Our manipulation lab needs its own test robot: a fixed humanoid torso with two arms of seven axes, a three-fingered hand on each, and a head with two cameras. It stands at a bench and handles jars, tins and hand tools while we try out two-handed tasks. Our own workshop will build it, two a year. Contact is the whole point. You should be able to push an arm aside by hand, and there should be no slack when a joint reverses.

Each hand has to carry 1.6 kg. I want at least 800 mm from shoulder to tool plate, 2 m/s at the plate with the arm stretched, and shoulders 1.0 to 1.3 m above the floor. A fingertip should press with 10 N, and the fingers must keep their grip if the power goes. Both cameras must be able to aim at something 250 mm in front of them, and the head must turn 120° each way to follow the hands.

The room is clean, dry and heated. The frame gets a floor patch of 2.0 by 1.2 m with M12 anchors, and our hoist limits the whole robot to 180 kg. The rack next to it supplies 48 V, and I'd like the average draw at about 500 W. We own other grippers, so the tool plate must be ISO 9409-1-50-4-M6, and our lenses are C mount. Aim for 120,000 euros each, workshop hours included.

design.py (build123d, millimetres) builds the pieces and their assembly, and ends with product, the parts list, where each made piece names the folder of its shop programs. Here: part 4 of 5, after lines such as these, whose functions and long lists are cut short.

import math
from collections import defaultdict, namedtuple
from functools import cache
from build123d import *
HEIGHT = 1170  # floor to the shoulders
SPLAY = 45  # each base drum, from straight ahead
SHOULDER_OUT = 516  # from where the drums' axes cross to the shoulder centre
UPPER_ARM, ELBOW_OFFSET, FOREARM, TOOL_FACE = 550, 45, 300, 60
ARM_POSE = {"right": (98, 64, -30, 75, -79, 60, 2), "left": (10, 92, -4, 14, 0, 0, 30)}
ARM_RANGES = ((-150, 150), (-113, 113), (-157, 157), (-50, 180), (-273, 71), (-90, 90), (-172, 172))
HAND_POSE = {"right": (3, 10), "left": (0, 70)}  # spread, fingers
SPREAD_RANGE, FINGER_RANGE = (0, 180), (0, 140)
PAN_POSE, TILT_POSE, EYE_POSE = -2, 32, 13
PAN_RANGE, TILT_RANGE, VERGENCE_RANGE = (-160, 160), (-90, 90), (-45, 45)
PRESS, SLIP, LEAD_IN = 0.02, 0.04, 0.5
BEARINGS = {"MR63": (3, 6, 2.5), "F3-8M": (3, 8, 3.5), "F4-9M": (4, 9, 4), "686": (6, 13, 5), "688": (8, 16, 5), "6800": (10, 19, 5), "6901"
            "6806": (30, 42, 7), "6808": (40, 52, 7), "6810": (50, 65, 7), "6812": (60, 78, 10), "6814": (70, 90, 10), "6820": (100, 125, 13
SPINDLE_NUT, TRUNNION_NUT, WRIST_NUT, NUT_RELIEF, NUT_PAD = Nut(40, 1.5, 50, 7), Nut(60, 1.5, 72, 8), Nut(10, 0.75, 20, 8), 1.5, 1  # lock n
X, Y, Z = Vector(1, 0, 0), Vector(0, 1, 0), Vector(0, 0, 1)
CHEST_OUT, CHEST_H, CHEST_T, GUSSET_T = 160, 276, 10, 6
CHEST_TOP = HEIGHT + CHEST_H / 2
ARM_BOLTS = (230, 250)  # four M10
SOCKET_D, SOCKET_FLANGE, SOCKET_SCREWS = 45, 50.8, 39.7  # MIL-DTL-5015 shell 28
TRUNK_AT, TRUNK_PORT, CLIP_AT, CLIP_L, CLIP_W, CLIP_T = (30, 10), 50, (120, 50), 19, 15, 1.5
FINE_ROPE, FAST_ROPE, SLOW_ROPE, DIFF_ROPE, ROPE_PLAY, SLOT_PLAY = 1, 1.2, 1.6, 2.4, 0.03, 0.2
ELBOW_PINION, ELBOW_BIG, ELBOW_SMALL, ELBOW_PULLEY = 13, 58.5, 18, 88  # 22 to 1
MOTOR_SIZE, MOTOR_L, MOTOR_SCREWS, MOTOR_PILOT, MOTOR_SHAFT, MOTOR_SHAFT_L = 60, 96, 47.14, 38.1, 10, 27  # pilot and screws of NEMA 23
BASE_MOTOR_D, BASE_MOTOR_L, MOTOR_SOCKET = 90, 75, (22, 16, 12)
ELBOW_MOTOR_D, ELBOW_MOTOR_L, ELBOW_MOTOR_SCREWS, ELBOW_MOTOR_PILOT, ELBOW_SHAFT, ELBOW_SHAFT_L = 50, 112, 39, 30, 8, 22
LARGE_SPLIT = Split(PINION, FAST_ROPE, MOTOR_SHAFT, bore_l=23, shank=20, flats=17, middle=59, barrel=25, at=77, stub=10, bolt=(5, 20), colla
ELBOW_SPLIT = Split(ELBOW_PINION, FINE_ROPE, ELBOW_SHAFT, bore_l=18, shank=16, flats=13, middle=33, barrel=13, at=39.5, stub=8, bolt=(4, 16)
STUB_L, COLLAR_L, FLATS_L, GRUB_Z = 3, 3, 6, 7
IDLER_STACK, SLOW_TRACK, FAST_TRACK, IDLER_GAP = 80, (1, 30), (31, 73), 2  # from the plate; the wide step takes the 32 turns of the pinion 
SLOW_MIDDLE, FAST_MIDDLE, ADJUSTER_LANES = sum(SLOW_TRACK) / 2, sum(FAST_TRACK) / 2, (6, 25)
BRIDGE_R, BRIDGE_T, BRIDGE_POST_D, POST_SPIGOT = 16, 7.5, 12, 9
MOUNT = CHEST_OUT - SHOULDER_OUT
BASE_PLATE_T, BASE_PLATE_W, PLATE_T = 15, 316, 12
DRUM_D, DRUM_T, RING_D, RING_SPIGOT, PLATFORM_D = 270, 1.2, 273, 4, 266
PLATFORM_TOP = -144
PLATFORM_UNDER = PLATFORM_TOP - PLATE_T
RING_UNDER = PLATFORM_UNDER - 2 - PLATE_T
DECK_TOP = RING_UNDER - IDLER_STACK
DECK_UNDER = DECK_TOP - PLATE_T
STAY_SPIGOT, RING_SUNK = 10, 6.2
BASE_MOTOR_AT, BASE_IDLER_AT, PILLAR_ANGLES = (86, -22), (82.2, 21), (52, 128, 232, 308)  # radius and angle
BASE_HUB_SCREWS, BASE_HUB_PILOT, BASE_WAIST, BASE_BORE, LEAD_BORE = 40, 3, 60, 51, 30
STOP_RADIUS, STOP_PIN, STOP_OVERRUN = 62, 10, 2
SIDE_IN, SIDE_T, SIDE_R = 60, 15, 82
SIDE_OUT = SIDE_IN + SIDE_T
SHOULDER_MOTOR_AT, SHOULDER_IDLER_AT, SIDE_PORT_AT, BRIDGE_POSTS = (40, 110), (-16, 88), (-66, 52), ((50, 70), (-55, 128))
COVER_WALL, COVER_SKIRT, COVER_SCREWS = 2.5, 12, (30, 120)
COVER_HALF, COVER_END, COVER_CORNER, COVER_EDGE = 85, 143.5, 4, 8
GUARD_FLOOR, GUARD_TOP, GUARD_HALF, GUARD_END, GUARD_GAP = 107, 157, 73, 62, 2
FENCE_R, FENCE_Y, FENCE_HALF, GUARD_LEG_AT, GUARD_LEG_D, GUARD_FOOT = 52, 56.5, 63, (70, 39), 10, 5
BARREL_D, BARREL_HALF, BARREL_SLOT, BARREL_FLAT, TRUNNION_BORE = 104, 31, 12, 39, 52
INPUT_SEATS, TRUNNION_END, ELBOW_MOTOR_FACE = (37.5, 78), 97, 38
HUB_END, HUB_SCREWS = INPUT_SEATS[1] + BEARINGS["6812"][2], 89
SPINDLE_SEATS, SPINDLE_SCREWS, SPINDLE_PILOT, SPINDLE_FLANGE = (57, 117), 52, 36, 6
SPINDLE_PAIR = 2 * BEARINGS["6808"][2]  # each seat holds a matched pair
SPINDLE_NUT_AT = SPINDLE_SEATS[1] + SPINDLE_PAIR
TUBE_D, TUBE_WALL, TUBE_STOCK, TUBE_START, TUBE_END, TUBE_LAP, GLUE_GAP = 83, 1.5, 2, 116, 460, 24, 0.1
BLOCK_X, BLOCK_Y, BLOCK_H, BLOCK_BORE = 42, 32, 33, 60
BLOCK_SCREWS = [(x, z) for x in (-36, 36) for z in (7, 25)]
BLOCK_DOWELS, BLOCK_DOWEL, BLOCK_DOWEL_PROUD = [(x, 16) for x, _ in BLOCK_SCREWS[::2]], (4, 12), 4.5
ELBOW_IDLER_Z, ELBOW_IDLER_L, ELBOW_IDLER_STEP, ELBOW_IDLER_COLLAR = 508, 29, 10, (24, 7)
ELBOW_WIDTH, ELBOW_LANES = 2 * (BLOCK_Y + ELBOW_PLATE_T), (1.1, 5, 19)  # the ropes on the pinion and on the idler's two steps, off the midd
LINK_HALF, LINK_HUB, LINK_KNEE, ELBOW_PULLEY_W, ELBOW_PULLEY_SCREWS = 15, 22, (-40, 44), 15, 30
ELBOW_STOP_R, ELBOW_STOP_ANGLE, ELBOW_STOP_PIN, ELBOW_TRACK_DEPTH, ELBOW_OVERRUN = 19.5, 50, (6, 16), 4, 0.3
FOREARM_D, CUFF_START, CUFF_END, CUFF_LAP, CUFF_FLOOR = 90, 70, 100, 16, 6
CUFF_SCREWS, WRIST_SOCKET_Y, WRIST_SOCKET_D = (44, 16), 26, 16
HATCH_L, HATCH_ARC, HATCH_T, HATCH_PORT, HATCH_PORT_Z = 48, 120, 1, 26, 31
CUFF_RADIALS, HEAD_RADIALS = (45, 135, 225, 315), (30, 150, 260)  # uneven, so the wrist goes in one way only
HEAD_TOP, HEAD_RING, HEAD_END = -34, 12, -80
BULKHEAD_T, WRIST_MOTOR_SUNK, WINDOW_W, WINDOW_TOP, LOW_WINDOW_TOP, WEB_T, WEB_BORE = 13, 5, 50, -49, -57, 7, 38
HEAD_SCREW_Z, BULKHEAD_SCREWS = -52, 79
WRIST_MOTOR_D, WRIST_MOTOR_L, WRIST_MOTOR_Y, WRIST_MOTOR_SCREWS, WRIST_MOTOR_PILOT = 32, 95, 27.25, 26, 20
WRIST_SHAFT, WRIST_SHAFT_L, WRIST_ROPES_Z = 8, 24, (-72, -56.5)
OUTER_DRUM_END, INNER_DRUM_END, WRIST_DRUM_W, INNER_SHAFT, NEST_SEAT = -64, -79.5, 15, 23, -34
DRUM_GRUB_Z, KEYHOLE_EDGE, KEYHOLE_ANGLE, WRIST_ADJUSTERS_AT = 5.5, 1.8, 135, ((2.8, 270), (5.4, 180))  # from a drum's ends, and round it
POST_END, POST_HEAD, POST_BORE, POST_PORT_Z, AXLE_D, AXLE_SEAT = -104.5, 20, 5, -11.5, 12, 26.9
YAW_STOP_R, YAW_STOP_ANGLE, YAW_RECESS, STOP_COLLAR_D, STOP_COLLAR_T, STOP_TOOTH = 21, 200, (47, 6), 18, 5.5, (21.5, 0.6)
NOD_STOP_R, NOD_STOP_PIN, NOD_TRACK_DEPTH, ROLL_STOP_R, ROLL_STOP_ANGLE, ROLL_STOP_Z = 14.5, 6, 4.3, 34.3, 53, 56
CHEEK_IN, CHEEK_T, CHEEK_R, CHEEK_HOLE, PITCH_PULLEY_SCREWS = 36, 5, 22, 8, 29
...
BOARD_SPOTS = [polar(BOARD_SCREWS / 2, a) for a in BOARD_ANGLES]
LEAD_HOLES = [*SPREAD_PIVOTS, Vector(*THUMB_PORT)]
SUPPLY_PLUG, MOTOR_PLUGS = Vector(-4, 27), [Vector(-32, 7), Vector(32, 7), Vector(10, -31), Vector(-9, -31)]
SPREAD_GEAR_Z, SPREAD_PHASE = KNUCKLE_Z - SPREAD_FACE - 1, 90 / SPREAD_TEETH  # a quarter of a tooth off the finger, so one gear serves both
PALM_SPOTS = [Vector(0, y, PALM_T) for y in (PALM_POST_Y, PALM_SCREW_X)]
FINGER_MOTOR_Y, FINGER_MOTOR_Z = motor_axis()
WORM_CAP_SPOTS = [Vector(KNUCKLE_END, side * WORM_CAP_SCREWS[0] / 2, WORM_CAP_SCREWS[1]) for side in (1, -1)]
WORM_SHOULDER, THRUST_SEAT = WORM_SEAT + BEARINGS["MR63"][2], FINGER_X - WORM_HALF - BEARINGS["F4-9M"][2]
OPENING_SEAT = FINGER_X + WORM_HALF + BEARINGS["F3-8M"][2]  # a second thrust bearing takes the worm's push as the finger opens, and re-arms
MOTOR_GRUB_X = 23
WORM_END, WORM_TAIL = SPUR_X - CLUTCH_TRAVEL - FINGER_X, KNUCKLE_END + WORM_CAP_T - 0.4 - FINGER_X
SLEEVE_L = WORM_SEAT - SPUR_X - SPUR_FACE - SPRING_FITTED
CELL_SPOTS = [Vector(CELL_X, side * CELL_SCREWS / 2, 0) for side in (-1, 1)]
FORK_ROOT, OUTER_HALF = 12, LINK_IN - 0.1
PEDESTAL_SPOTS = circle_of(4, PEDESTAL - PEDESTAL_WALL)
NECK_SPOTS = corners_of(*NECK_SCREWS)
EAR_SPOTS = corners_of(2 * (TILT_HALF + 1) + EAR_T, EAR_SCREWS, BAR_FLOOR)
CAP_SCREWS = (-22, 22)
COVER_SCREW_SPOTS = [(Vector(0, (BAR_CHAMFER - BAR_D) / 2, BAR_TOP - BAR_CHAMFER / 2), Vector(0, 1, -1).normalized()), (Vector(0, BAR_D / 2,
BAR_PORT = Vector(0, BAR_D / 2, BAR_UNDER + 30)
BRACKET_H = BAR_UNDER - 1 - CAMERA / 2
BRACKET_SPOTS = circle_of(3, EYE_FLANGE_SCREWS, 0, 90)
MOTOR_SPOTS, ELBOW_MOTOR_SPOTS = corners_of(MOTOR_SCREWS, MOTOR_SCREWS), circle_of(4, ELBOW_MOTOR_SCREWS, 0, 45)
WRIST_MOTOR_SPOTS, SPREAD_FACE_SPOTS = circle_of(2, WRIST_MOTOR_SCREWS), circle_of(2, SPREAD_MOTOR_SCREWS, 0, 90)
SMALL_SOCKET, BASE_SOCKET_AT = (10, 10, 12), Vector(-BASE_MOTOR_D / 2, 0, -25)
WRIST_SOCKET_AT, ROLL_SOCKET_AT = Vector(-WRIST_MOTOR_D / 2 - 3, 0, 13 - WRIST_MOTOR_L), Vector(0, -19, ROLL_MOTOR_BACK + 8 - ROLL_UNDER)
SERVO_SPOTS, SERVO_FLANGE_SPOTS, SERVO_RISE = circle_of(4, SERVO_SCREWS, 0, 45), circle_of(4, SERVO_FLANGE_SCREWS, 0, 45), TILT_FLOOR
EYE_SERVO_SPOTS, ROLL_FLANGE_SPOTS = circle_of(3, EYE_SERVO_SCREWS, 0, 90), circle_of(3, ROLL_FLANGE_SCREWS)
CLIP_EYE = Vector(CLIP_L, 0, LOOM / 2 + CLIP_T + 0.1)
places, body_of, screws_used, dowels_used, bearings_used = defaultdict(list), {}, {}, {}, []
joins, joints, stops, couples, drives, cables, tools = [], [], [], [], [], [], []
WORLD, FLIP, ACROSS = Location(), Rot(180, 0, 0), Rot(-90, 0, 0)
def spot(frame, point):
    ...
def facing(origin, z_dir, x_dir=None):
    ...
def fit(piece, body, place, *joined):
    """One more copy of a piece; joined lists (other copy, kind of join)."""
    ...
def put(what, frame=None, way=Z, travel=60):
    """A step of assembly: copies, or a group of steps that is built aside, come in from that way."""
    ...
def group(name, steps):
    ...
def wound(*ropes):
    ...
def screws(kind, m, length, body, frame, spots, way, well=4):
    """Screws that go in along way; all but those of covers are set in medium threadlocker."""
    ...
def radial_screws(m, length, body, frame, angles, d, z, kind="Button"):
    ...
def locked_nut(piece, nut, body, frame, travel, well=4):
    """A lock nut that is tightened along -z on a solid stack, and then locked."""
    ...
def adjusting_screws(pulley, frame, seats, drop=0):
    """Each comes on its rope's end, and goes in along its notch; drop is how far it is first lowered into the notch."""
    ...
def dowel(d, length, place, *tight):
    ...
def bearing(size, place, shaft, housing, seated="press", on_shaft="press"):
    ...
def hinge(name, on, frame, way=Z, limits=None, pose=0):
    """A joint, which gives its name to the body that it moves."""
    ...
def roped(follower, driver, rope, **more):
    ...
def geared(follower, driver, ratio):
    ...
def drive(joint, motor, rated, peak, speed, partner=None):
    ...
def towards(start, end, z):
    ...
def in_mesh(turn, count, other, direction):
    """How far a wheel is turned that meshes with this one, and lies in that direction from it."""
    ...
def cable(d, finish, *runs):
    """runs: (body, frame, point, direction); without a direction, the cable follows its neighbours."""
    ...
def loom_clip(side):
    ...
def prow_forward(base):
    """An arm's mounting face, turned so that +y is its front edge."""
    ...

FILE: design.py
def motor_with_pinion(name, pieces, s, on, face, middle):
    """A large motor with its split pinion; the barrel's middle is measured from the motor's face."""
    rotor, start, grub = hinge(name + " motor", on, face), face * Pos(0, 0, middle - s.middle), (s.shank - s.shaft) // 2
    motor = [fit(pieces[0], on, face), fit(pieces[0] + " shaft", rotor, face)]
    pinion, sleeve = fit(pieces[1], rotor, start, (motor[1], "glue")), fit(pieces[2], rotor, start)
    steps = (put(motor) + put(pinion, face, Z, 30) + screws("Set", 4, grub, rotor, start, [(s.shank / 2 - 0.5, 0, GRUB_Z)], -X)
             + put(sleeve, face, Z, 12) + screws("Cap", *s.bolt, rotor, start, [(0, 0, sleeve_end(s) - s.bolt[0])], -Z))
    return motor, pinion, sleeve, group(name + " motor", steps)


def elbow_idlers(name, shaft, frame):
    """Two stepped idlers back to back about z = 0, each free on the shaft."""
    idlers, steps = [], []
    for tag, side in (("a", frame), ("b", frame * FLIP)):
        place = side * Pos(0, 0, -ELBOW_IDLER_L - IDLER_GAP / 2)
        idlers.append(fit("Elbow idler", hinge(f"{name} idler {tag}", body_of[shaft], frame), place))
        outer, inner = (bearing("688", place * Pos(0, 0, z), shaft, idlers[-1], on_shaft="glue") for z in (0, ELBOW_IDLER_L - BEARINGS["688"][2]))
        built = group(f"{name} idler {tag}", put(idlers[-1]) + put(outer, side, -Z, 10) + put(inner, side, Z, 10))
        steps += put(built) + put(fit("Elbow spacer", body_of[shaft], frame * Pos(0, 0, -IDLER_GAP / 2)), frame, Z, 10) if tag == "a" else put(built, frame, Z, 10)
    return idlers, group(name + " idlers", steps)


def reducer(name, pieces, plate, bridge, face, thickness, motor_at, idler_at, pulley, turn=0):
    """Motor, idler and four ropes between a plate whose face is z = 0 and a bridge, driving the pulley on the z axis."""
    motor_piece, idler_piece, fast_rope, slow_rope = pieces
    on, motor_face, foot = body_of[plate], face * Pos(*level([motor_at], -thickness)[0]) * Rot(0, 0, turn), face * Pos(*idler_at)
    motor, pinion, sleeve, built = motor_with_pinion(name, (motor_piece, "Pinion", "Pinion sleeve"), LARGE_SPLIT, on, motor_face, thickness + FAST_MIDDLE)
    idler = fit(idler_piece, hinge(name + " idler", on, foot), foot)
    stack = group(name + " idler", put(idler) + put(bearing("6901", foot * FLIP, idler, plate, "glue"), face, -Z, 10) + put(bearing("6901", foot * Pos(0, 0, IDLER_STACK), idler, bridge, "glue"), face, Z, 10))
    slow = [fit(slow_rope, on, face * towards(idler_at, (0, 0), SLOW_MIDDLE) * side * Pos(0, 0, -SLOW_ROPE - 0.1)) for side in (WORLD, FLIP)]
    fast = [fit(fast_rope, on, face * towards(motor_at, idler_at, FAST_MIDDLE) * side * Pos(0, 0, -FAST_ROPE / 2 - 0.1)) for side in (WORLD, FLIP)]
    for slow_one, fast_one in zip(slow, fast):  # one rope of each pair pulls each way
        roped(idler, pulley, slow_one)
        roped(pinion, idler, fast_one)
    mounting = put(built, face, -Z, 100) + screws("Cap", 4, 16, on, motor_face, level(MOTOR_SPOTS, 7), -Z)
    roping = put(bearing("6901", face * Pos(*level([motor_at], IDLER_STACK)[0]), sleeve, bridge, "glue"), face, Z, 10) + wound(*slow, *fast)
    return motor, mounting, stack, roping


def base(side, f0, f1):
    turret, face, hub = side + " J1", f0 * Pos(0, 0, DECK_TOP), f1 * Pos(0, 0, DECK_TOP)
    deck, ring = fit("Motor deck", "frame", f0 * Pos(0, 0, DECK_UNDER)), fit("Base ring", "frame", f0 * Pos(0, 0, RING_UNDER))
    pulley, inlet = fit("Base pulley", turret, hub), f0 * Pos(0, 0, MOUNT) * FLIP
    motor, mounting, stack, roping = reducer(turret, ("Base motor", "Base idler", "Base fast rope", "Base rope"), deck, ring, face, PLATE_T, polar(*BASE_MOTOR_AT), polar(*BASE_IDLER_AT), pulley, BASE_MOTOR_AT[1])
    drive(turret, motor, 64, 75, 150)
    stand = (put(fit("Base plate", "frame", prow_forward(f0) * Pos(0, 0, MOUNT))) + put([fit("Pillar", "frame", f0 * Pos(*p)) for p in level(PILLARS, MOUNT + BASE_PLATE_T)], f0)
             + screws("Cap", 6, 20, "frame", f0, level(PILLARS, MOUNT + 7), Z))
    halves = [f0 * Pos(0, 0, MOUNT + BASE_PLATE_T) * Rot(0, 0, turn) for turn in (0, 180)]
    closing = (put(fit("Arm socket", "frame", inlet), inlet, Z, 20) + screws("Cap", 3, 10, "frame", inlet, corners_of(SOCKET_SCREWS, SOCKET_SCREWS, 3), -Z, SOCKET_L)
               + [step for half in halves for step in put(fit("Drum shell", "frame", half), half, Y, 40)] + radial_screws(3, 6, "frame", f0, DRUM_RADIALS, DRUM_D, DECK_UNDER + PLATE_T / 2))
    return group(side + " base", put(deck) + mounting + put(bearing("6814", face * Pos(0, 0, -10), pulley, deck), f0, Z, 15)
                 + put([stack, pulley], f0, Z, 100) + roping + adjusting_screws(pulley, hub, BASE_ADJUSTERS)
                 + put(group(side + " stand", stand), f0, -Z, 110) + put([fit("Stay", "frame", face * Pos(*p)) for p in PILLARS], f0, Z, 70)
                 + put(bearing("6814", f0 * Pos(0, 0, RING_UNDER), pulley, ring), f0, Z, 25) + put(ring, f0, Z, 25) + screws("Cap", 6, 110, "frame", f0, level(PILLARS, RING_UNDER + PLATE_T - RING_SUNK), -Z)), closing


def shoulder(side, f1, f2, f3):
    turret, pitch, roll = (f"{side} J{k}" for k in (1, 2, 3))
    carrier, spindle, output = fit("Carrier", pitch, f2 * ACROSS), fit("Spindle", pitch, f2), fit("Output pulley", roll, f3)
    face, far = f2 * ACROSS * Pos(0, 0, ELBOW_MOTOR_FACE) * FLIP, f2 * ACROSS * FLIP * Pos(0, 0, SUPPORT_AT)
    elbow_motor, pinion, sleeve, built = motor_with_pinion(side + " J4", ("Elbow motor", "Elbow pinion", "Elbow sleeve"), ELBOW_SPLIT, pitch, face, ELBOW_MOTOR_FACE)
    drive(side + " J4", elbow_motor, 21, 30, 250)
    support = fit("Pinion support", pitch, far, (carrier, "press"))
    near_pair, far_pair = ([step for k in range(2) for step in put(bearing("6808", f2 * Pos(0, 0, z + k * SPINDLE_PAIR / 2), spindle, output), f2, Z, SPINDLE_END - z + 5)] for z in SPINDLE_SEATS)
    steps = (put(carrier) + put(built, face, -Z, 130) + screws("Cap", 4, 16, pitch, face, level(ELBOW_MOTOR_SPOTS, ELBOW_MOTOR_FACE - BARREL_HALF), -Z)
             + put(bearing("6800", far, sleeve, support, "glue"), far, Z, 90) + put(support, far, Z, 90)
             + put(spindle, f2, Z, 20) + screws("Cap", 5, 16, pitch, f2, circle_of(4, SPINDLE_SCREWS, FLANGE_TOP, 45), -Z)
             + near_pair + put(fit("Spindle spacer", pitch, f2 * Pos(0, 0, SPINDLE_SEATS[0] + SPINDLE_PAIR)), f2, Z, 75) + put(output, f2, Z, 95) + far_pair
             + locked_nut("Spindle nut", SPINDLE_NUT, pitch, f3 * Pos(0, 0, SPINDLE_NUT_AT) * Rot(0, 0, 180), 30, 20))
    platform, covers = fit("Platform", turret, f1 * Pos(0, 0, PLATFORM_UNDER)), []
    for k, (piece, joint, partner, rated, peak, speed) in enumerate((("Small input pulley", pitch, roll, 68, 150, 150), ("Large input pulley", roll, pitch, 40, 90, 200))):
        fixed, moving = (frame * Rot(0, 0, 180 * k) * ACROSS for frame in (f1, f2))
        body, inside, outside = hinge(joint + " input", pitch, moving), fixed * Pos(0, 0, SIDE_IN), fixed * Pos(0, 0, SIDE_OUT)
        pulley, drum, plate = fit(piece, body, moving), fit("Shoulder drum", body, moving), fit("Side plate", turret, inside)
        ropes = [fit(f"Shoulder differential rope {n + 1}", pitch, f2 * Rot(0, 0, 180 * k)) for n in (k, k + 2)]
        roped(pulley, output, ropes[0], crossed=True)
        bridge = fit("Pinion bridge", turret, outside * Pos(0, 0, IDLER_STACK))
        motor, mounting, stack, roping = reducer(joint, ("Servo motor", "Idler", "Fast rope", "Shoulder rope"), plate, bridge, outside, SIDE_T, SHOULDER_MOTOR_AT, SHOULDER_IDLER_AT, drum)
        mounting += put([fit("Bridge post", turret, outside * Pos(*p)) for p in BRIDGE_POSTS], fixed, Z, 10) + screws("Cap", 6, 20, turret, inside, level(BRIDGE_POSTS, 6.5), Z)
        drive(joint, motor, rated, peak, speed, partner)
        inner, outer = (bearing("6812", moving * Pos(0, 0, z), carrier, pulley) for z in INPUT_SEATS)
        steps += (put(inner, moving, Z, 130) + put(fit("Trunnion spacer", pitch, moving * Pos(0, 0, INPUT_SEATS[1] - TRUNNION_GAP)), moving, Z, 120) + put(pulley, moving, Z, 130) + put(outer, moving, Z, 90)
                  + locked_nut("Trunnion nut", TRUNNION_NUT, pitch, moving * Pos(0, 0, HUB_END), 80)
                  + wound(*ropes) + adjusting_screws(pulley, moving, input_ends(k, k + 2)[1])
                  + put(bearing("6820", moving * Pos(0, 0, SIDE_IN), pulley, plate), moving, Z, 105) + put(group(joint + " side", put(plate) + mounting), moving, Z, 215)
                  + put(drum, moving, Z, 95) + screws("Cap", 5, 20, body, moving, circle_of(6, HUB_SCREWS, HUB_END + DRUM_WEB), -Z) + put(stack, moving, Z, 100)
                  + roping + adjusting_screws(drum, moving, DRUM_ADJUSTERS, 30) + put(bridge, fixed, Z, 25) + screws("Sunk", 5, 16, turret, outside, level(BRIDGE_POSTS, IDLER_STACK + BRIDGE_T), -Z))
        if k == 0:  # the elbow motor's side
            covers += put(fit("Lead guard", turret, fixed), fixed, Z, 95) + screws("Cap", 3, 12, turret, outside, level(GUARD_LEGS, GUARD_FOOT), -Z, GUARD_FLOOR - SIDE_OUT)
        covers += put(fit("Shoulder cover", turret, fixed), fixed, Z, 105)
        for spots, way in COVER_SPOTS:
            covers += screws("Button", 4, 8, turret, inside, [p - way * (COVER_HALF - SIDE_R) for p in spots], way)
    pins = [dowel(5, 16, f1 * Pos(p.X, p.Y, PLATFORM_TOP - 8), platform) for p in SIDE_PINS] + [dowel(STOP_PIN, 18, f1 * Pos(STOP_RADIUS, 0, PLATFORM_UNDER - 7), platform)]
    table = put(platform) + put(pins, f1, Z, 25) + put([fit("Buffer", turret, f1 * Pos(*p)) for p in level(BUFFERS, PLATFORM_TOP)], f1, Z, 15)
    steps += put(group(side + " platform", table), f1, -Z, 60) + screws("Cap", 6, 16, turret, f1, level(SIDE_FEET, PLATFORM_UNDER + 6.5), Z)
    return group(side + " shoulder", steps), covers, output, (pinion, sleeve)

def elbow(side, f2, f3, f4, output, drums):
    upper, fore, width = side + " J3", side + " J4", ELBOW_WIDTH
    top, axis = f3 * Pos(0, 0, TUBE_END), f4 * Rot(90, 0, 0)
    block, link = fit("Elbow block", upper, top), fit("Elbow link", fore, axis)
    plates = [fit("Near elbow plate", upper, top * facing((0, -BLOCK_Y, 0), -Y, X)), fit("Far elbow plate", upper, top * facing((0, BLOCK_Y, 0), Y, -X))]
    centre = f3 * Pos(0, 0, ELBOW_IDLER_Z) * Rot(90, 0, 0)
    pin = fit("Elbow idler shaft", upper, centre * Pos(0, 0, -width / 2), *[(plate, "glue") for plate in plates])
    axle = fit("Elbow axle", fore, axis * Pos(0, 0, -width / 2), (link, "press"))
    idlers, stack = elbow_idlers(fore, pin, centre)
    fitted, ropes, long_ropes, (on_pinion, on_big, on_small) = {}, [], [], ELBOW_LANES
    for idler, drum, way, turn in zip(idlers, drums, (-1, 1), (WORLD, FLIP)):  # an idler's long rope and its twin rope pull against each other
        out = axis * Rot(0, 90 - 90 * way, 0)
        pulley = fit("Elbow pulley", fore, out * Pos(0, 0, LINK_HALF))
        stop = dowel(*ELBOW_STOP_PIN, out * Pos(*polar(ELBOW_STOP_R, ELBOW_STOP_ANGLE, BLOCK_Y + ELBOW_TRACK_DEPTH - 0.5 - ELBOW_STOP_PIN[1])), pulley)
        stops.extend({"joint": fore, "at": round(end + past - ARM_POSE[side][3], 1), "between": [stop, plates[way < 0]]} for end, past in zip(ARM_RANGES[3], (-ELBOW_OVERRUN, ELBOW_OVERRUN)))
        fitted[way] = (put(pulley, out, Z, 30) + put(stop, out, Z, 20) + screws("Cap", 4, 20, fore, out, circle_of(3, ELBOW_PULLEY_SCREWS, LINK_HALF + ELBOW_PULLEY_W - 8, 90), -Z)
                       + put(bearing("6901", out * Pos(0, 0, BLOCK_Y), axle, plates[way < 0], "glue"), out, Z, 12))
        ropes.append(fit("Elbow rope", upper, centre * towards((0, 0), (ELBOW_OFFSET, UPPER_ARM - ELBOW_IDLER_Z), 0) * turn * Pos(0, 0, -on_small)))
        roped(idler, pulley, ropes[-1])
        long_ropes.append(fit("Long rope", body_of[idler], centre * turn * Pos(0, 0, -on_big), (idler, "linked")))
        couples.append({"follows": body_of[drum], "drive": body_of[idler], "ratio": ELBOW_BIG / ELBOW_PINION, "cable": True})
        leaves, meets = Vector(way * ELBOW_PINION / 2, -way * on_pinion), Vector(way * ELBOW_BIG / 2, -way * on_big, ELBOW_IDLER_Z)
        cable(FINE_ROPE, "steel", (body_of[drum], f2, leaves, Z), (side + " J2", f2, leaves + Z * 4), (upper, f3, meets - Z * 6), (body_of[idler], f3, meets, Z))
    spacers = [fit("Elbow spacer", upper, centre * Pos(0, 0, z)) for z in (BLOCK_Y - IDLER_GAP, -BLOCK_Y)]
    plate_screws = lambda y: screws("Button", 4, 16, upper, top, [(x, y * width / 2, z) for x, z in BLOCK_SCREWS], -y * Y)
    located = [step for y in (-1, 1) for step in put([dowel(*BLOCK_DOWEL, top * facing((x, y * (BLOCK_Y + BLOCK_DOWEL_PROUD), z), -y * Y), block) for x, z in BLOCK_DOWELS], f3, y * Y, 10)]
    cuff, tube = f4 * Pos(-ELBOW_OFFSET, 0, CUFF_START), fit("Upper arm tube", upper, f3 * Pos(0, 0, TUBE_START), (block, "glue"), (output, "glue"))
    at_output, at_block = (put(dowel(TUBE_PIN, 6, f3 * facing((TUBE_D / 2, 0, z), -X), spigot, tube), f3, X, 8) for z, spigot in zip(TUBE_PINS, (output, block)))
    built = group(side + " upper arm", put(block) + located + put(plates[0], f3, -Y, 15) + plate_screws(-1) + put(pin, f3, Y, width) + put(spacers[0], f3, Y, width)
                  + put(group(side + " elbow link", put(link) + put(axle, axis, Z, width) + fitted[1]), f3, Y, width) + put(stack, f3, Y, width) + put(spacers[1], f3, Y, 15) + fitted[-1]
                  + put(plates[1], f3, Y, 15) + plate_screws(1) + wound(*ropes)
                  + put(group(side + " cuff", put(fit("Forearm cuff", fore, cuff)) + put(fit("Wrist socket", fore, cuff * Pos(0, WRIST_SOCKET_Y, 0) * FLIP), cuff, -Z, 12)), cuff, Z, 15)
                  + screws("Cap", 5, 16, fore, cuff, corners_of(*CUFF_SCREWS, CUFF_FLOOR), -Z) + put(tube, f3, -Z, 40) + at_block)
    return put(built, f3, Z, 40) + at_output + wound(*long_ropes)  # drawn up the tube on a line, from the carrier's window


def roll_plug_at(w):
    return w * Pos(0, WRIST_MOTOR_Y, ROLL_PLUG_Z) * Rot(0, 0, ROLL_PLUG_ANGLE)


def wrist(side, w, f5, f6, f7):
    fore, yaw, pitch, roll = (f"{side} J{k}" for k in (4, 5, 6, 7))
    post, head, bulkhead = fit("Wrist post", yaw, f5), fit("Forearm head", fore, w), fit("Bulkhead", fore, w * Pos(0, 0, BULKHEAD_UNDER))
    axle = fit("Wrist axle", yaw, f5 * ACROSS, (post, "press"))
    inner, outer = fit("Inner wrist input", hinge(yaw + " input", yaw, f5), f5), fit("Outer wrist input", hinge(pitch + " input", yaw, f5), f5)
    drum, under = fit("Inner wrist drum", body_of[inner], f5 * Pos(0, 0, INNER_DRUM_END)), BULKHEAD_UNDER
    deck, ropes = put(bulkhead) + put(dowel(3, 12, w * Pos(*polar(YAW_STOP_R, YAW_STOP_ANGLE, under + 0.5)), bulkhead), w, Z, 15), []
    for at, joint, partner, wheel, z in zip(WRIST_MOTORS[::-1], (yaw, pitch), (pitch, yaw), (drum, outer), WRIST_ROPES_Z):  # the upper lane lies at the tall window
        face = w * Pos(0, at.Y, under + WRIST_MOTOR_SUNK)
        motor = [fit("Wrist motor", fore, face), fit("Wrist motor shaft", hinge(joint + " motor", fore, face), face)]
        capstan = fit("Capstan", body_of[motor[1]], face, (motor[1], "glue"))
        for turn in (WORLD, FLIP):  # a pair of ropes pulls each way: from the capstan to the drum's keyholes, and to its adjusters
            ropes.append(fit("Wrist rope", fore, w * towards(at, (0, 0), z) * turn * Pos(0, 0, -CAPSTAN_LEAD / 2)))
            roped(capstan, wheel, ropes[-1])
        drive(joint, motor, 4.5, 11, 360, partner)
        built = put(motor) + put(group(joint + " capstan", put(capstan) + put(bearing("686", face * Pos(0, 0, CAPSTAN_SEAT), capstan, head, "glue"), w, Z, 10)), w, Z, 25)
        if at.Y > 0:
            plug = fit("Roll plug", fore, roll_plug_at(w), (motor[0], "glue"))
        deck += put(group(joint + " motor", built), w, -Z, 50) + screws("Cap", 3, 12, fore, face, level(WRIST_MOTOR_SPOTS, BULKHEAD_T - WRIST_MOTOR_SUNK), -Z)
    down = lambda what, travel=80: put(what, w, -Z, travel)
    bush = fit("Lead bush", yaw, f5 * facing((0, BUSH_L - POST_HEAD / 2, POST_PORT_Z), -Y), (post, "press"))
    nod_pin = dowel(NOD_STOP_PIN, 20, f5 * facing((0, 4, -NOD_STOP_R), Y), post)
    collar = fit("Stop collar", yaw, f5 * Rot(0, 0, STOP_COLLAR_TURN) * Pos(0, 0, HEAD_END - STOP_COLLAR_T))
    pinning = [step for way in (X, -X) for step in put(dowel(3, 6, f5 * facing(way * STOP_COLLAR_D / 2 + Z * (HEAD_END - STOP_COLLAR_T / 2), -way), collar), f5, way, 8)]
    on_post = lambda piece, z, travel: down(fit(piece, yaw, f5 * Pos(0, 0, z)), travel)
    steps = (put(post) + put(axle, f5, Y, 50) + put(bush, f5, -Y, 8) + put(nod_pin, f5, Y, 10)
             + down(bearing("6800", f5 * Pos(0, 0, INNER_TOP - 5), post, inner), 90) + on_post("Post spacer", LOWER_SEAT, 85) + down(inner, 90)
             + down(bearing("6805", f5 * Pos(0, 0, NEST_SEAT), inner, outer), 85) + down(outer, 85)
             + down(bearing("6810", f5 * Pos(0, 0, HEAD_SEAT), outer, head)) + down(bearing("6800", f5 * Pos(0, 0, LOWER_SEAT - 5), post, inner)) + down(drum, 40)
             + radial_screws(4, 5, body_of[inner], f5, DRUM_GRUBS, INNER_SHAFT + 2 * 5, INNER_DRUM_END + DRUM_GRUB_Z, "Set")
             + adjusting_screws(drum, f5 * Pos(0, 0, INNER_DRUM_END), INNER_ADJUSTERS) + adjusting_screws(outer, f5, OUTER_ADJUSTERS)
             + down(head) + down([dowel(3, 12, w * Pos(*p), head) for p in level(BULKHEAD_DOWELS, HEAD_END - 6)], 10)
             + on_post("Collar spacer", HEAD_END, 40) + down(collar, 30) + pinning + on_post("Wrist spacer", under + BEARINGS["6800"][2], 25) + down(group(side + " wrist motors", deck), 60)
             + screws("Cap", 3, 20, fore, w, level(BULKHEAD_SPOTS, under), Z) + down(bearing("6800", f5 * Pos(0, 0, under), post, bulkhead), 100)
             + on_post("Wrist spacer", WRIST_NUT_AT, 100) + locked_nut("Wrist nut", WRIST_NUT, yaw, w * Pos(0, 0, WRIST_NUT_AT) * FLIP, 100) + put(plug, w, polar(1, ROLL_PLUG_ANGLE), 10)
             + wound(*ropes))  # on to the capstans, and tightened, through the head's windows
    face = f6 * Pos(0, 0, ROLL_UNDER)
    housing, plate = fit("Roll housing", pitch, face), fit("Tool plate", roll, f7)
    motor = [fit("Roll motor", pitch, face), fit("Roll motor flange", roll, f7 * Pos(0, 0, ROLL_UNDER))]
    drive(roll, motor, 1, 2.7, 360)
    seated = put(housing) + put(bearing("6806", f6 * Pos(0, 0, ROLL_SEAT), plate, housing), f6, -Z, 15) + put(dowel(3, 10, f6 * Pos(*polar(ROLL_STOP_R, ROLL_STOP_ANGLE, ROLL_STOP_Z - 8)), housing), f6, Z, 8)
    pinned = put(plate) + put(dowel(3, 10, f7 * facing(polar(ROLL_STOP_R + 2, ROLL_STOP_ANGLE, ROLL_STOP_Z), polar(-1, ROLL_STOP_ANGLE)), plate), f7, polar(1, ROLL_STOP_ANGLE), 8)
    rolling = (seated + put(group(side + " tool plate", pinned), f6, Z, 15)  # pressed in while an anvil still reaches the bearing's inner ring
               + put(motor, f6, -Z, 15) + screws("Cap", 3, 12, pitch, face, corners_of(ROLL_SCREWS, ROLL_SCREWS, -3), Z) + screws("Cap", 3, 12, roll, f7, level(ROLL_FLANGE_SPOTS, TOOL_SCREW_SEAT), -Z, TOOL_FACE - TOOL_SCREW_SEAT))
    cheeks = []
    for k, (piece, source) in enumerate((("Small pitch pulley", inner), ("Large pitch pulley", outer))):
        out = f6 * Rot(0, 0, 180 * k) * ACROSS
        pulley = fit(piece, pitch, out)
        ropes = [fit(f"Wrist differential rope {2 * k + n}", yaw, f5 * Rot(0, 180, 180 * k)) for n in (1, 2)]
        roped(source, pulley, ropes[0], **({"crossed": True} if k else {}))
        steps += put(bearing("6800", out * Pos(0, 0, AXLE_SEAT), axle, pulley), out, Z, 10) + put(pulley, out, Z, 15) + wound(*ropes) + adjusting_screws(pulley, out, pitch_ends(2 * k)[1])
        cheeks += put(fit("Wrist cheek", pitch, out * Pos(0, 0, CHEEK_IN)), out, Z, 10) + screws("Sunk", 3, 12, pitch, out * Pos(0, 0, CHEEK_IN), CHEEK_SPOTS, -Z)
    return group(side + " wrist", steps + put(group(side + " roll", rolling), f6, Z, 40) + cheeks)


def finger(name, on, k, angle):
    knuckle, cap = fit("Knuckle", on, k), fit("Worm cap", on, k * facing((KNUCKLE_END, 0, 0), X, Y))
    along = lambda x, y, z: k * facing((x, y, z), X, Z)
    face, pivot = along(FINGER_MOTOR_FACE - 1.5, FINGER_MOTOR_Y, FINGER_MOTOR_Z), k * Pos(FINGER_X, 0, FINGER_Z) * ACROSS * Rot(0, 0, -angle)
    tip_turn = TIP_BEND + angle * (CLUTCH_TEETH / TIP_TEETH - 1)
    joint = pivot * Pos(INNER_LINK, 0, 0) * Rot(0, 0, -tip_turn)
    link = fit("Inner link", hinge(name, on, pivot, -Z, FINGER_RANGE, angle), pivot)
    wheels = [fit("Worm wheel", name, pivot * Pos(0, 0, WORM_Y)), fit("Worm wheel", hinge(name + " tip wheel", name, pivot, -Z), pivot * FLIP * Pos(0, 0, WORM_Y))]
    motor = [fit("Finger motor", on, face), fit("Finger motor shaft", hinge(name + " motor", on, face), face)]
    pinion = fit("Finger pinion", body_of[motor[1]], along(SPUR_X - 0.25, FINGER_MOTOR_Y, FINGER_MOTOR_Z), (motor[1], "glue"))
    drive(name, motor, 0.7, 1.8, 140)
    steps = (put(knuckle) + put(group(name + " motor", put(motor) + put(pinion, k, X, 6)), k, -X, 50)
             + screws("Set", 3, 8, on, k, [(MOTOR_GRUB_X, FINGER_MOTOR_Y, FINGER_MOTOR_Z + (FINGER_MOTOR_D - SLIP) / 2 + 8)], -Z))
    worms, gears = [], []
    for piece, gear, count, y in (("Base worm", "Clutch gear", CLUTCH_TEETH, WORM_Y), ("Tip worm", "Tip gear", TIP_TEETH, -WORM_Y)):
        body = hinge(f"{name} {piece.lower()}", on, along(FINGER_X, y, WORM_Z))
        worms.append(fit(piece, body, along(FINGER_X, y, WORM_Z) * Rot(0, 0, -WHEEL_TEETH * (angle + 90))))
        direction = math.degrees(math.atan2(FINGER_MOTOR_Y - y, WORM_Z - FINGER_MOTOR_Z))
        gears.append(fit(gear, body, along(SPUR_X, y, WORM_Z) * Rot(0, 0, in_mesh(0, MOTOR_TEETH, count, direction)), *([(worms[-1], "glue")] if y < 0 else [])))
        shaft = (put(worms[-1]) + put(bearing("F4-9M", along(THRUST_SEAT, y, WORM_Z), worms[-1], knuckle, "glue"), k, -X, 15)
                 + put(bearing("MR63", along(WORM_SEAT, y, WORM_Z), worms[-1], knuckle, "glue"), k, -X, 12) + put(bearing("F3-8M", along(OPENING_SEAT, y, WORM_Z) * FLIP, worms[-1], cap, "glue"), k, X, 10)
                 + put(bearing("MR63", along(FINGER_X + WORM_TAIL, y, WORM_Z) * FLIP, worms[-1], cap, "glue"), k, X, 5))
        stacked = gears[-1]
        if y > 0:
            stacked = group(name + " clutch", put(stacked) + put(fit("Clutch spring", body, along(SPUR_X + SPUR_FACE, y, WORM_Z)), k, X, 5) + put(fit("Clutch sleeve", body, along(WORM_SEAT - SLEEVE_L, y, WORM_Z)), k, X, 5))
        steps += put(stacked, k, Vector(0, math.copysign(1, y), 0.05), 20) + put(group(body, shaft), k, X, 35)
    geared(worms[0], wheels[0], -WHEEL_TEETH)
    geared(pinion, gears[0], -CLUTCH_TEETH / MOTOR_TEETH)
    geared(gears[1], pinion, -MOTOR_TEETH / TIP_TEETH)
    geared(wheels[1], worms[1], -(1 - TIP_TEETH / CLUTCH_TEETH) / WHEEL_TEETH)  # the mesh is 1 to 36; this is the turn as seen from the inner link
    outer = fit("Outer link", hinge(name + " tip", name, joint, -Z), joint)
    pulley, cell = fit("Tip pulley", body_of[outer], joint), joint * facing((CELL_X, 0, 0), X, Y)
    core, tendon = fit("Tip core", body_of[outer], cell * Pos(0, 0, CELL_L)), fit("Tendon", name, pivot * Pos(0, 0, -TENDON_LANE))
    roped(pulley, wheels[1], tendon)
    inner = put(link) + put(wheels[0], pivot, -X, 25) + put(wheels[1], pivot, -X, 25) + put(dowel(WHEEL_PIN, 5, pivot * Pos(WHEEL_PIN_X, 0, LINK_OUT - 5), link, wheels[0]), pivot, Z, 8)
    tip = (put(outer) + put(fit("Load cell", body_of[outer], cell), cell, Z, 10) + screws("Cap", 2, 8, body_of[outer], joint, [p - X * (CELL_X - FORK_ROOT) for p in CELL_SPOTS], X)
           + put(core, cell, Z, 10) + screws("Cap", 3, 10, body_of[outer], cell, [(0, 0, CELL_L + 5)], -Z)
           + put(fit("Fingertip", body_of[outer], cell * Pos(0, 0, CELL_L), (core, "glue")), cell, Z, 20)
           + put(pulley, joint, -X, 20) + put(fit("Tip bush", body_of[outer], joint, (outer, "press"), (pulley, "press")), joint, Z, 18))
    return knuckle, (on, k, body_of[outer], cell), steps + (put(cap, k, X, 8) + screws("Sunk", 2.5, 12, on, k, [p + X * WORM_CAP_T for p in WORM_CAP_SPOTS], -X) + put(group(name + " link", inner), k, Z, 30)
                                                            + put(dowel(FINGER_PIN, 2 * KNUCKLE_HALF, pivot * Pos(0, 0, -KNUCKLE_HALF), knuckle), pivot, Z, 28) + put(group(name + " tip", tip), joint, X, 25)
                                                            + put(dowel(FINGER_PIN, 20, joint * Pos(0, 0, -10), link), pivot, Z, 22) + wound(tendon))


def hand(side, h):
    palm_body, (spread, angle) = side + " J7", HAND_POSE[side]
    shell, palm = fit("Hand shell", palm_body, h), fit("Palm", palm_body, h * Pos(0, 0, PALM_UNDER))
    face, idle = h * Pos(-SPREAD_PINION_X, 0, SHELL_CEILING), h * Pos(SPREAD_PINION_X, 0, 0)
    motor = [fit("Spread motor", palm_body, face), fit("Spread motor shaft", hinge(side + " spread motor", palm_body, face), face)]
    turn = in_mesh(SPREAD_PHASE - 90 - spread, SPREAD_TEETH, SPREAD_PINION_TEETH, 0)
    pinion = fit("Spread pinion", body_of[motor[1]], face * Pos(0, 0, SPREAD_GEAR_Z - 0.4 - SHELL_CEILING) * Rot(0, 0, turn), (motor[1], "glue"))
    idler = fit("Spread pinion", hinge(side + " spread idler", palm_body, idle), idle * Pos(0, 0, SPREAD_GEAR_Z - 0.4) * Rot(0, 0, in_mesh(turn, SPREAD_PINION_TEETH, SPREAD_PINION_TEETH, 0)))
    drive(side + " spread", motor, 0.3, 0.8, 360)
    steps = (put(shell) + put(motor, h, -Z, 50) + screws("Cap", 2, 8, palm_body, h, level(SPREAD_MOTOR_SPOTS, SPREAD_FLOOR - 2.5), -Z) + put(pinion, h, Z, 10)
             + put(fit("Spread pin", palm_body, idle, (shell, "press")), h, Z, 15) + put(idler, h, Z, 10))
    gears, uppers, knuckles = [], [], []
    for number, way, pivot in zip((1, 2), (-1, 1), SPREAD_PIVOTS):
        turned_to = h * Pos(*pivot) * Rot(0, 0, way * spread - 90)
        body = hinge(side + " spread" + (" 2" if way > 0 else ""), palm_body, turned_to, way * Z, SPREAD_RANGE if way < 0 else None, spread)
        k = turned_to * Pos(0, 0, KNUCKLE_Z)
        knuckle, wiring, built = finger(f"{side} finger {number}", body, k, angle)
        gears.append(fit("Spread gear", body, turned_to * Rot(0, 0, SPREAD_PHASE)))
        pin = dowel(6, 12, k * Pos(0, 0, KNUCKLE_H - 7), knuckle)
        built += put(gears[-1], h, -Z, 10) + screws("Sunk", 2.5, 8, body, turned_to, level(KNUCKLE_SCREWS[:2], SPREAD_GEAR_Z), Z) + put(pin, h, Z, 10)
        built += put(fit("Lead liner", body, turned_to, (gears[-1], "glue")), h, -Z, 18)
        steps += put(bearing("686", turned_to * Pos(0, 0, SPREAD_FLOOR - 5), gears[-1], shell), h, Z, 15) + put(group(f"{side} finger {number}", built), h, Z, 15)
        uppers += put(bearing("686", turned_to * Pos(0, 0, PALM_UNDER), pin, palm, "glue"), h, Z, 10)
        knuckles.append(wiring)
    geared(pinion, gears[0], SPREAD_TEETH / SPREAD_PINION_TEETH)
    geared(idler, pinion, -1)
    geared(gears[1], idler, -SPREAD_PINION_TEETH / SPREAD_TEETH)
    _, wiring, thumb = finger(side + " finger 3", palm_body, h * Pos(0, 0, SHELL_TOP) * Rot(0, 0, 90), angle)
    knuckles.append(wiring)
    steps += (put(group(side + " finger 3", thumb), h, Z, 15) + screws("Cap", 2.5, 16, palm_body, h, level(THUMB_SPOTS, SHELL_CEILING), Z)
              + put(fit("Palm post", palm_body, h * Pos(0, PALM_POST_Y, 0)), h, Z, 40) + screws("Cap", 4, 20, palm_body, h, [(0, PALM_POST_Y, SHELL_CEILING)], Z)
              + uppers + put(palm, h, Z, 10) + screws("Sunk", 4, 14, palm_body, h * Pos(0, 0, PALM_UNDER), PALM_SPOTS, -Z)
              + put([fit("Standoff", palm_body, h * Pos(*p)) for p in level(BOARD_SPOTS, BOARD_Z + BOARD_T)], h, -Z, 40)
              + put(fit("Hand board", palm_body, h * Pos(0, 0, BOARD_Z + BOARD_T) * FLIP), h, -Z, 35) + screws("Cap", 3, 6, palm_body, h, level(BOARD_SPOTS, BOARD_Z), Z)
              + put(fit("Hand socket", palm_body, h * facing(polar(HAND_D / 2, HAND_SOCKET_ANGLE, HAND_SOCKET_Z), polar(1, HAND_SOCKET_ANGLE))), h, polar(1, HAND_SOCKET_ANGLE), 12))
    tools.append({"on": palm, "at": spot(h, (0, 0, PALM_UNDER + PALM_T)), "payload_kg": 1.6})  # 3 kg at the tool plate, less hand and adapter
    adapter = fit("Hand adapter", palm_body, h)
    pinned = put(adapter) + put(dowel(TOOL_DOWEL, 12, h * Pos(*polar(TOOL_SCREWS / 2, TOOL_DOWEL_ANGLE, -6)), adapter), h, -Z, 12)  # the pin comes off with the hand
    return knuckles, (put(group(side + " hand adapter", pinned), h, Z, 12) + screws("Sunk", 6, 14, palm_body, h, circle_of(4, TOOL_SCREWS, ADAPTER_FLOOR), -Z)
                      + put(group(side + " hand", steps), h, Z, 20) + radial_screws(3, 8, palm_body, h, SHELL_RADIALS, HAND_D, SHELL_SCREW_Z))


def arm_frames(side):
    out = Vector(math.sin(math.radians(SPLAY)) * (1 if side == "left" else -1), -math.cos(math.radians(SPLAY)))
    frames = [facing(out * SHOULDER_OUT + Z * HEIGHT, out, -Z)]
    shifts = {3: Pos(ELBOW_OFFSET, 0, UPPER_ARM), 4: Pos(-ELBOW_OFFSET, 0, FOREARM), 6: Rot(0, 0, 180)}
    for k, turn in enumerate(ARM_POSE[side]):
        frames.append(frames[-1] * shifts.get(k, WORLD) * Rot(*(Y if k % 2 else Z) * turn))
    return frames


def arm(side):
    f0, f1, f2, f3, f4, f5, f6, f7 = frames = arm_frames(side)
    for k, frame in enumerate(frames[1:]):
        hinge(f"{side} J{k + 1}", f"{side} J{k}" if k else "frame", frame, Y if k % 2 else Z, ARM_RANGES[k], ARM_POSE[side][k])
    fore, w, tube = side + " J4", f4 * Pos(-ELBOW_OFFSET, 0, FOREARM), f4 * Pos(-ELBOW_OFFSET, 0, CUFF_END)
    turret, covers, output, drums = shoulder(side, f1, f2, f3)
    upper = elbow(side, f2, f3, f4, output, drums)
    forearm = put(wrist(side, w, f5, f6, f7)) + put(fit("Forearm tube", fore, tube), w, -Z, 170) + radial_screws(3, 8, fore, w, HEAD_RADIALS, FOREARM_D, HEAD_SCREW_Z)
    knuckles, gripping = hand(side, f7 * Pos(0, 0, TOOL_FACE))
    drum, closing = base(side, f0, f1)
    steps = (put(drum) + put(turret, f0, Z, 20) + screws("Cap", 6, 20, side + " J1", f1, circle_of(6, BASE_HUB_SCREWS, DECK_TOP + BASE_HUB_TOP - 12), Z, BASE_HUB_TOP + 10) + closing
             + upper + put(group(side + " forearm", forearm), w, Z, 30) + put(fit("Forearm hatch", fore, tube), w, -X, 30)
             + radial_screws(3, 6, fore, tube, CUFF_RADIALS[::3], FOREARM_D, CUFF_LAP / 2) + radial_screws(3, 8, fore, tube, CUFF_RADIALS[1:3], FOREARM_D + 2 * HATCH_T, CUFF_LAP / 2))
    arm_leads(side, frames, knuckles)
    ties = [fit("Cable tie", side + " J3", f3 * Rot(0, 0, TIE_ANGLE[side]) * Pos(0, 0, z), (f"Upper arm tube-{len(places['Upper arm tube'])}", "tie")) for z in TIES]
    bolting = screws("Cap", 10, 25, "frame", f0, corners_of(*ARM_BOLTS, MOUNT + BASE_PLATE_T), -Z) + screws("Cap", 5, 25, "frame", prow_forward(f0), level(PROW_SPOTS, MOUNT + BASE_PLATE_T), -Z)
    return put(group(side + " arm", steps), f0, Z, SOCKET_L + 10) + bolting + covers + gripping + wound(*ties)

def head():
    plate = Pos(0, PAN_Y, CHEST_TOP)
    stand = plate * Pos(0, 0, HEAD_PLATE[2])
    lid = stand * Pos(0, 0, PEDESTAL_H)
    neck = lid * Pos(0, 0, LID_T + NECK_GAP) * Rot(0, 0, PAN_POSE)
    housing = neck * Pos(0, 0, NECK_H)
    bar = housing * Pos(0, 0, TILT_Z) * Rot(TILT_POSE, 0, 0)
    pan, tilt = hinge("pan", "frame", neck, Z, PAN_RANGE, PAN_POSE), hinge("tilt", "pan", bar, X, TILT_RANGE, TILT_POSE)
    turned_lid = lid * Rot(0, 0, PAN_SERVO_TURN)  # so that the servo's lead points into a corner of the pedestal
    pan_face = turned_lid * Pos(0, 0, LID_T + NECK_GAP - SERVO_RISE)
    servo = [fit("Head servo", "frame", pan_face), fit("Head servo flange", pan, neck * Pos(0, 0, -SERVO_RISE))]
    drive(pan, servo, 3, 8, 300)
    cover = fit("Pedestal lid", "frame", lid)
    top = put(cover) + put(dowel(HEAD_STOP_PIN, 12, lid * Pos(0, PAN_STOP_R, LID_T - 8.5), cover), lid, Z, 12) + put(servo, lid, -Z, 20) + screws("Sunk", 3, 12, "frame", turned_lid, level(SERVO_SPOTS, LID_T), -Z)
    pedestal = (put(fit("Head plate", "frame", plate)) + put(fit("Pedestal", "frame", stand), plate) + screws("Sunk", 4, 16, "frame", plate, PEDESTAL_SPOTS, Z)
                + put(fit("Head socket", "frame", stand * facing((PEDESTAL / 2, 0, PEDESTAL_PORT_Z), X)), plate, X, 12)
                + put(group("pan drive", top), plate) + screws("Sunk", 3, 16, "frame", lid, level(PEDESTAL_SPOTS, LID_T), -Z))
    case, face = fit("Tilt housing", pan, housing), facing((TILT_HALF + 1 - SERVO_RISE, 0, 0), X, Y)
    servo = [fit("Head servo", pan, housing * Pos(0, 0, TILT_Z) * face), fit("Head servo flange", tilt, bar * face)]
    drive(tilt, servo, 3, 8, 300)
    ears = [bar * facing((side * (TILT_HALF + 1), 0, 0), side * X, side * Y) for side in (1, -1)]
    driven, idle = (fit("Tilt ear", tilt, ear) for ear in ears)
    pin = dowel(6, 12, ears[1] * Pos(0, 0, EAR_T - 12), idle)
    pivot = put(idle) + put(pin, bar, -X, 16) + put(bearing("686", ears[1] * Pos(0, 0, -6), pin, case, "glue"), bar, X, 10)  # pressed together on the bench, then slid into the housing and bonded
    floor = bar * Pos(0, 0, BAR_UNDER)
    deck = fit("Bar floor", tilt, floor)
    beam_steps, cameras = put(deck), []
    for side, way in (("right", -1), ("left", 1)):
        eye, face = bar * Pos(way * EYE_X, 0, 0) * Rot(0, 0, EYE_POSE), floor * Pos(way * EYE_X, 0, BAR_FLOOR) * Rot(0, 180, 0)
        body = hinge(side + " eye", tilt, eye, Z, VERGENCE_RANGE, EYE_POSE)
        unit = [fit("Eye servo", tilt, face), fit("Eye servo flange", body, face * Rot(0, 0, -EYE_POSE))]
        drive(body, unit, 0.3, 0.6, 500)
        beam_steps += (put(dowel(EYE_STOP_PIN, 8, floor * Pos(way * EYE_X, -EYE_STOP_R, -3.5), deck), bar, -Z, 8) + put(unit, bar, Z, 12) + screws("Sunk", 2.5, 10, tilt, floor * Pos(way * EYE_X, 0, 0), EYE_SERVO_SPOTS, Z)
                       + put(fit("Bar cap", tilt, bar * facing((way * (BAR_L - BAR_CAP) / 2, 0, 0), X, Y)), bar, way * X, 10)
                       + screws("Button", 3, 12, tilt, floor, [(way * BAR_L / 2, y, BAR_FLOOR / 2) for y in CAP_SCREWS], -way * X)
                       + put([fit("Microphone", tilt, bar * facing((way * BAR_L / 2, y, z), way * X)) for y, z in MICROPHONES], bar, way * X, 12))
        mount, foot = eye * facing((0, CAMERA_FRONT, 0), -Y), eye * Pos(0, 0, CAMERA / 2)
        bracket, lens = fit("Camera bracket", body, foot), fit("Lens", body, mount)
        optics = put(fit("Camera", body, eye)) + put([lens, fit("Lens glass", body, mount)], mount, Z, 10)
        cameras += (put(group(side + " bracket", put(bracket) + put(dowel(3, 8, foot * Pos(0, CAMERA_SCREW_Y - 30, -3), bracket), bar, -Z, 10)), bar, -Z, 10)
                    + screws("Cap", 2.5, 12, body, foot, level(BRACKET_SPOTS, BRACKET_H - 7), Z, BRACKET_H) + put(group(side + " camera", optics), bar, -Z, 15)
                    + put(fit("Camera screw", body, foot * Pos(0, CAMERA_SCREW_Y, 6)), bar, Z, 16))
    steps = (put(group("pedestal", pedestal), plate) + screws("Sunk", 6, 14, "frame", plate, level(HEAD_PLATE_SCREWS, HEAD_PLATE[2]), -Z)
             + put(fit("Neck", pan, neck), neck, Z, 10) + screws("Cap", 3, 12, pan, neck, level(SERVO_FLANGE_SPOTS, 8), -Z)
             + put(case, neck, Z, 10) + screws("Cap", 3, 12, pan, housing, level(NECK_SPOTS, NECK_FOOT), -Z) + put(servo, bar, X, 50)
             + screws("Sunk", 3, 12, pan, housing, [(-TILT_HALF, p.X, TILT_Z + p.Y) for p in SERVO_SPOTS], X)
             + put(dowel(HEAD_STOP_PIN, 10, housing * facing((-TILT_HALF - 3.5, 0, TILT_Z - TILT_STOP_R), X), case), bar, -X, 10) + screws("Button", 4, 6, pan, housing, [(0, -TILT_R, TILT_SCREW_Z)], Y)
             + put(driven, bar, X, 10) + screws("Sunk", 3, 12, tilt, ears[0], level(SERVO_FLANGE_SPOTS, EAR_T), -Z) + put(group("idle ear", pivot), bar, -X, 10)
             + put(group("bar", beam_steps), bar, Z, 10) + screws("Cap", 3, 12, tilt, floor, EAR_SPOTS, -Z) + put(fit("Bar cover", tilt, bar), bar, Z, 65)
             + put(fit("Bar grommet", tilt, bar * facing(BAR_PORT, Y)), bar, Y, 6))
    for p, way in COVER_SCREW_SPOTS:
        steps += screws("Button", 3, 6, tilt, bar, [p + X * side * (BAR_L - BAR_CAP) / 2 for side in (-1, 1)], way)
    head_leads(stand, pan_face, housing, bar)
    return steps + cameras


def arm_leads(side, frames, knuckles):
    """J1 to J4 are fed through the arm's socket and the base."""
    f0, f1, f2, f3, f4, f5, f6, f7 = frames
    turret, pitch, upper, fore, yaw, nod, palm = (f"{side} J{k + 1}" for k in range(7))
    way, port = 1 if side == "left" else -1, TRUNK_SPOTS[side == "left"] + Z * (CHEST_TOP - CHEST_H)
    still = lambda *points: [("frame", WORLD, p) for p in points]
    cable(ARM_TRUNK, RUBBER, ("frame", f0, (0, 0, MOUNT - SOCKET_L), -Z), ("frame", WORLD, port + Z * 25, -Z), ("frame", WORLD, port - Z * 20, -Z),
          *still((way * 95, 90, 620), (way * 130, 370, 200)), ("frame", WORLD, (way * 130, 560, ARM_TRUNK / 2), Y))
    inlet, (half_socket, _, socket_h) = MOUNT + 16, (size / 2 for size in MOTOR_SOCKET)
    cable(MOTOR_LEAD, RUBBER, ("frame", f0, polar(-10, BASE_MOTOR_AT[1], inlet), Z),
          ("frame", f0, polar(BASE_MOTOR_AT[0] + BASE_SOCKET_AT.X - half_socket, BASE_MOTOR_AT[1], DECK_UNDER + BASE_SOCKET_AT.Z), polar(1, BASE_MOTOR_AT[1])))
    bore = lambda start, at: [*[("frame", f0, polar(12, BASE_MOTOR_AT[1] + start, z), Z) for z in (inlet, DECK_UNDER)], (turret, f1, (*at, PLATFORM_UNDER - 8), Z)]
    for sense in (1, -1):
        half, behind = f1 * Rot(0, 0, 90 - 90 * sense), SIDE_IN - MOTOR_L - socket_h
        cable(MOTOR_LEAD, RUBBER, *bore(-55 * sense, (-2 * sense, -8.5 * sense)), (turret, half, (-3, -10, -140), (-0.05, -0.3, 1)), (turret, half, (4, -38, -115), (1, -0.9, 0.5)),
              (turret, half, (SHOULDER_MOTOR_AT[0] - half_socket, behind, -SHOULDER_MOTOR_AT[1]), X))
    side_port, back = Vector(SIDE_PORT_AT[0], 0, -SIDE_PORT_AT[1]), ELBOW_MOTOR_FACE + ELBOW_MOTOR_L + socket_h
    coil = [(turret, f1 * ACROSS, polar(40 - 10 * math.cos(math.radians(a - 100)), a, back - (1000 - a) / 360 * (MOTOR_LEAD + 1.5))) for a in range(220, 1001, 60)]  # it winds and unwinds as J2 turns
    cable(MOTOR_LEAD, RUBBER, *bore(115, (-8, -1)), (turret, f1, (-9, 2, -144), (-0.1, 0.6, 1)), (turret, f1, (-15, 22, -138), (-0.5, 1, -0.1)), (turret, f1, (-44, 48, -138.5), (-1, 0.2, 0)), (turret, f1, (-78, 42, -102), (-0.1, -0.3, 1)),
          (turret, f1, (-73, 43, -64), (0.3, 0.6, 1)), (turret, f1, side_port + Y * (SIDE_IN + SIDE_T / 2), Y), (turret, f1, side_port + Y * (GUARD_FLOOR + COVER_WALL), Y),
          (turret, f1 * ACROSS, (-55, 27, 134), (0.3, -1, 0.05)), *coil, (pitch, f2 * ACROSS, (21, -47, back), (1, 0.45, 0)), (pitch, f2 * ACROSS, (half_socket + 25, -25, back), Y), (pitch, f2 * ACROSS, (half_socket, 0, back), -X))

    clip, cuff, h = loom_clip(side), f4 * Pos(-ELBOW_OFFSET, 0, CUFF_START), f7 * Pos(0, 0, TOOL_FACE)
    tie_a, tie_b = (f3 * Rot(0, 0, TIE_ANGLE[side]) * Pos((TUBE_D + LOOM) / 2, 0, z) for z in TIES)
    fork, past_elbow = (upper, tie_b, (0, 0, TIE_W), Z), (upper, tie_b, (20, 0, 60))
    cable(LOOM, RUBBER, ("frame", WORLD, (way * 175, 560, LOOM / 2), -Y), *still((way * 175, 370, 200), (way * 150, 190, 800)), ("frame", clip, CLIP_EYE + Y * way * -CLIP_W, Y * way), ("frame", clip, CLIP_EYE + Y * way * CLIP_W, Y * way),
          *still(*SHOULDER_LOOP[side]), (upper, tie_a, (0, 0, -TIE_W), Z), fork)
    cable(MOTOR_LEAD, RUBBER, fork, *[(upper, f3, p) for p in ELBOW_LOOP[side]], (fore, cuff, (-6, WRIST_SOCKET_Y + 24, -PLUG_L - 34), (0.3, -1, 0.5)), (fore, cuff, (0, WRIST_SOCKET_Y, -PLUG_L), Z))
    fan, w = (fore, cuff, (0, WRIST_SOCKET_Y, CUFF_FLOOR + 1), Z), f4 * Pos(-ELBOW_OFFSET, 0, FOREARM)
    for at in WRIST_MOTORS:
        inward, plug = -at.normalized(), at + WRIST_SOCKET_AT + Z * (BULKHEAD_UNDER + WRIST_MOTOR_SUNK)
        cable(THIN_LEAD, RUBBER, fan, (fore, w, (plug.X - 3, -inward.Y * 5, plug.Z - 16), Z), (fore, w, plug + inward * SMALL_SOCKET[1] / 2, -inward))
    beside = ROLL_SOCKET_AT.Y - 2  # here the lead goes loosely half round the axle
    inline, pins = roll_plug_at(w), X * (WRIST_MOTOR_D + ROLL_PLUG[0]) / 2
    cable(FINE_LEAD, RUBBER, fan, (fore, inline, pins - Z * 8, Z), (fore, inline, pins, Z))
    coil = [(fore, w, polar(ROLL_COIL_R, a, POST_END - 21 - (1800 - a) / 90), polar(1, a + 90, 0.07)) for a in range(270, 1801, 90)]  # between the wrist motors; it takes J5's twist
    cable(FINE_LEAD, RUBBER, (fore, inline, pins + Z * ROLL_PLUG[2], Z), *coil, (fore, w, (2.5, 5.5, POST_END - 16), (-1, 0, 0.9)), (yaw, f5, (0, 0, POST_END - 2), Z),  # its cores are latched into the plug once they are through the post
          (yaw, f5, (0, 1.2, POST_PORT_Z - 8), Z), (yaw, f5, (0, -8, POST_PORT_Z + 1.2), -Y),
          (yaw, f5, (-10, beside + 1, POST_PORT_Z + 1.2), (-1, -0.3, 0)), (yaw, f5, (-22, beside, 2), Z), (nod, f6, (-SMALL_SOCKET[0] / 2, beside, ROLL_UNDER + ROLL_SOCKET_AT.Z), X))

    outward, under = polar(1, HAND_SOCKET_ANGLE), lambda radius: polar(radius, HAND_SOCKET_ANGLE, HAND_SOCKET_Z)
    pad, joint = lambda p: (palm, h, (p.X, p.Y, BOARD_Z - 4), Z), under(HAND_D / 2 + PLUG_L + 8) + Z * 7
    cable(HAND_LEAD, RUBBER, fork, past_elbow, *[(fore, WORLD, p) for p in HAND_LOOP[side]], (palm, h, under(HAND_D / 2 + PLUG_L), -outward))
    cable(SENSOR_LOOM, RUBBER, fork, past_elbow, *[(fore, WORLD, Vector(p) + X * 7) for p in HAND_LOOP[side]], (palm, h, joint, -outward))
    cable(THIN_LEAD, RUBBER, (palm, h, under(HAND_D / 2 - 7), -outward), (palm, h, (8, 23, 13), (-1, -0.4, 0)), pad(SUPPLY_PLUG))
    cable(FINE_LEAD, RUBBER, (palm, h, (-SPREAD_PINION_X, -SPREAD_MOTOR_D / 2, 13), -Y), pad(MOTOR_PLUGS[3]))
    for (body, k, tip_body, cell), hole, plug, angles in zip(knuckles, LEAD_HOLES, MOTOR_PLUGS, CELL_LEADS):
        start = (body, k, (0, 0, FINGER_MOTOR_Z - FINGER_MOTOR_D / 2), -Z)  # the cores are latched into their plug once they are through
        heel = [(body, k, (-7, -0.3, 2), -X), (body, h, (3, -14, SHELL_TOP + 3), (1, -0.3, 0)), (body, h, hole + Z * (SHELL_TOP - 2), -Z)] if body == palm else []
        cable(FINE_LEAD, RUBBER, start, *heel, (palm, h, hole + Z * (BOARD_Z - 3), -Z), (palm, h, (hole + plug) / 2 + Z * 16, plug - hole), pad(plug))
        cable(FINE_LEAD, RUBBER, (tip_body, cell, (0, CELL_D / 2, CELL_L / 2), Y), (tip_body, cell, (0, 36, -CELL_X - 16), -Z), (body, k, (KNUCKLE_END + 62, 0, 25)), (body, k, (KNUCKLE_END + 30, 0, -14), (-1, 0, -0.3)),
              *[(palm, h, polar(SHELL_RIM_D / 2 + 18, angle, HAND_SOCKET_Z + 6)) for angle in angles], (palm, h, joint, outward))
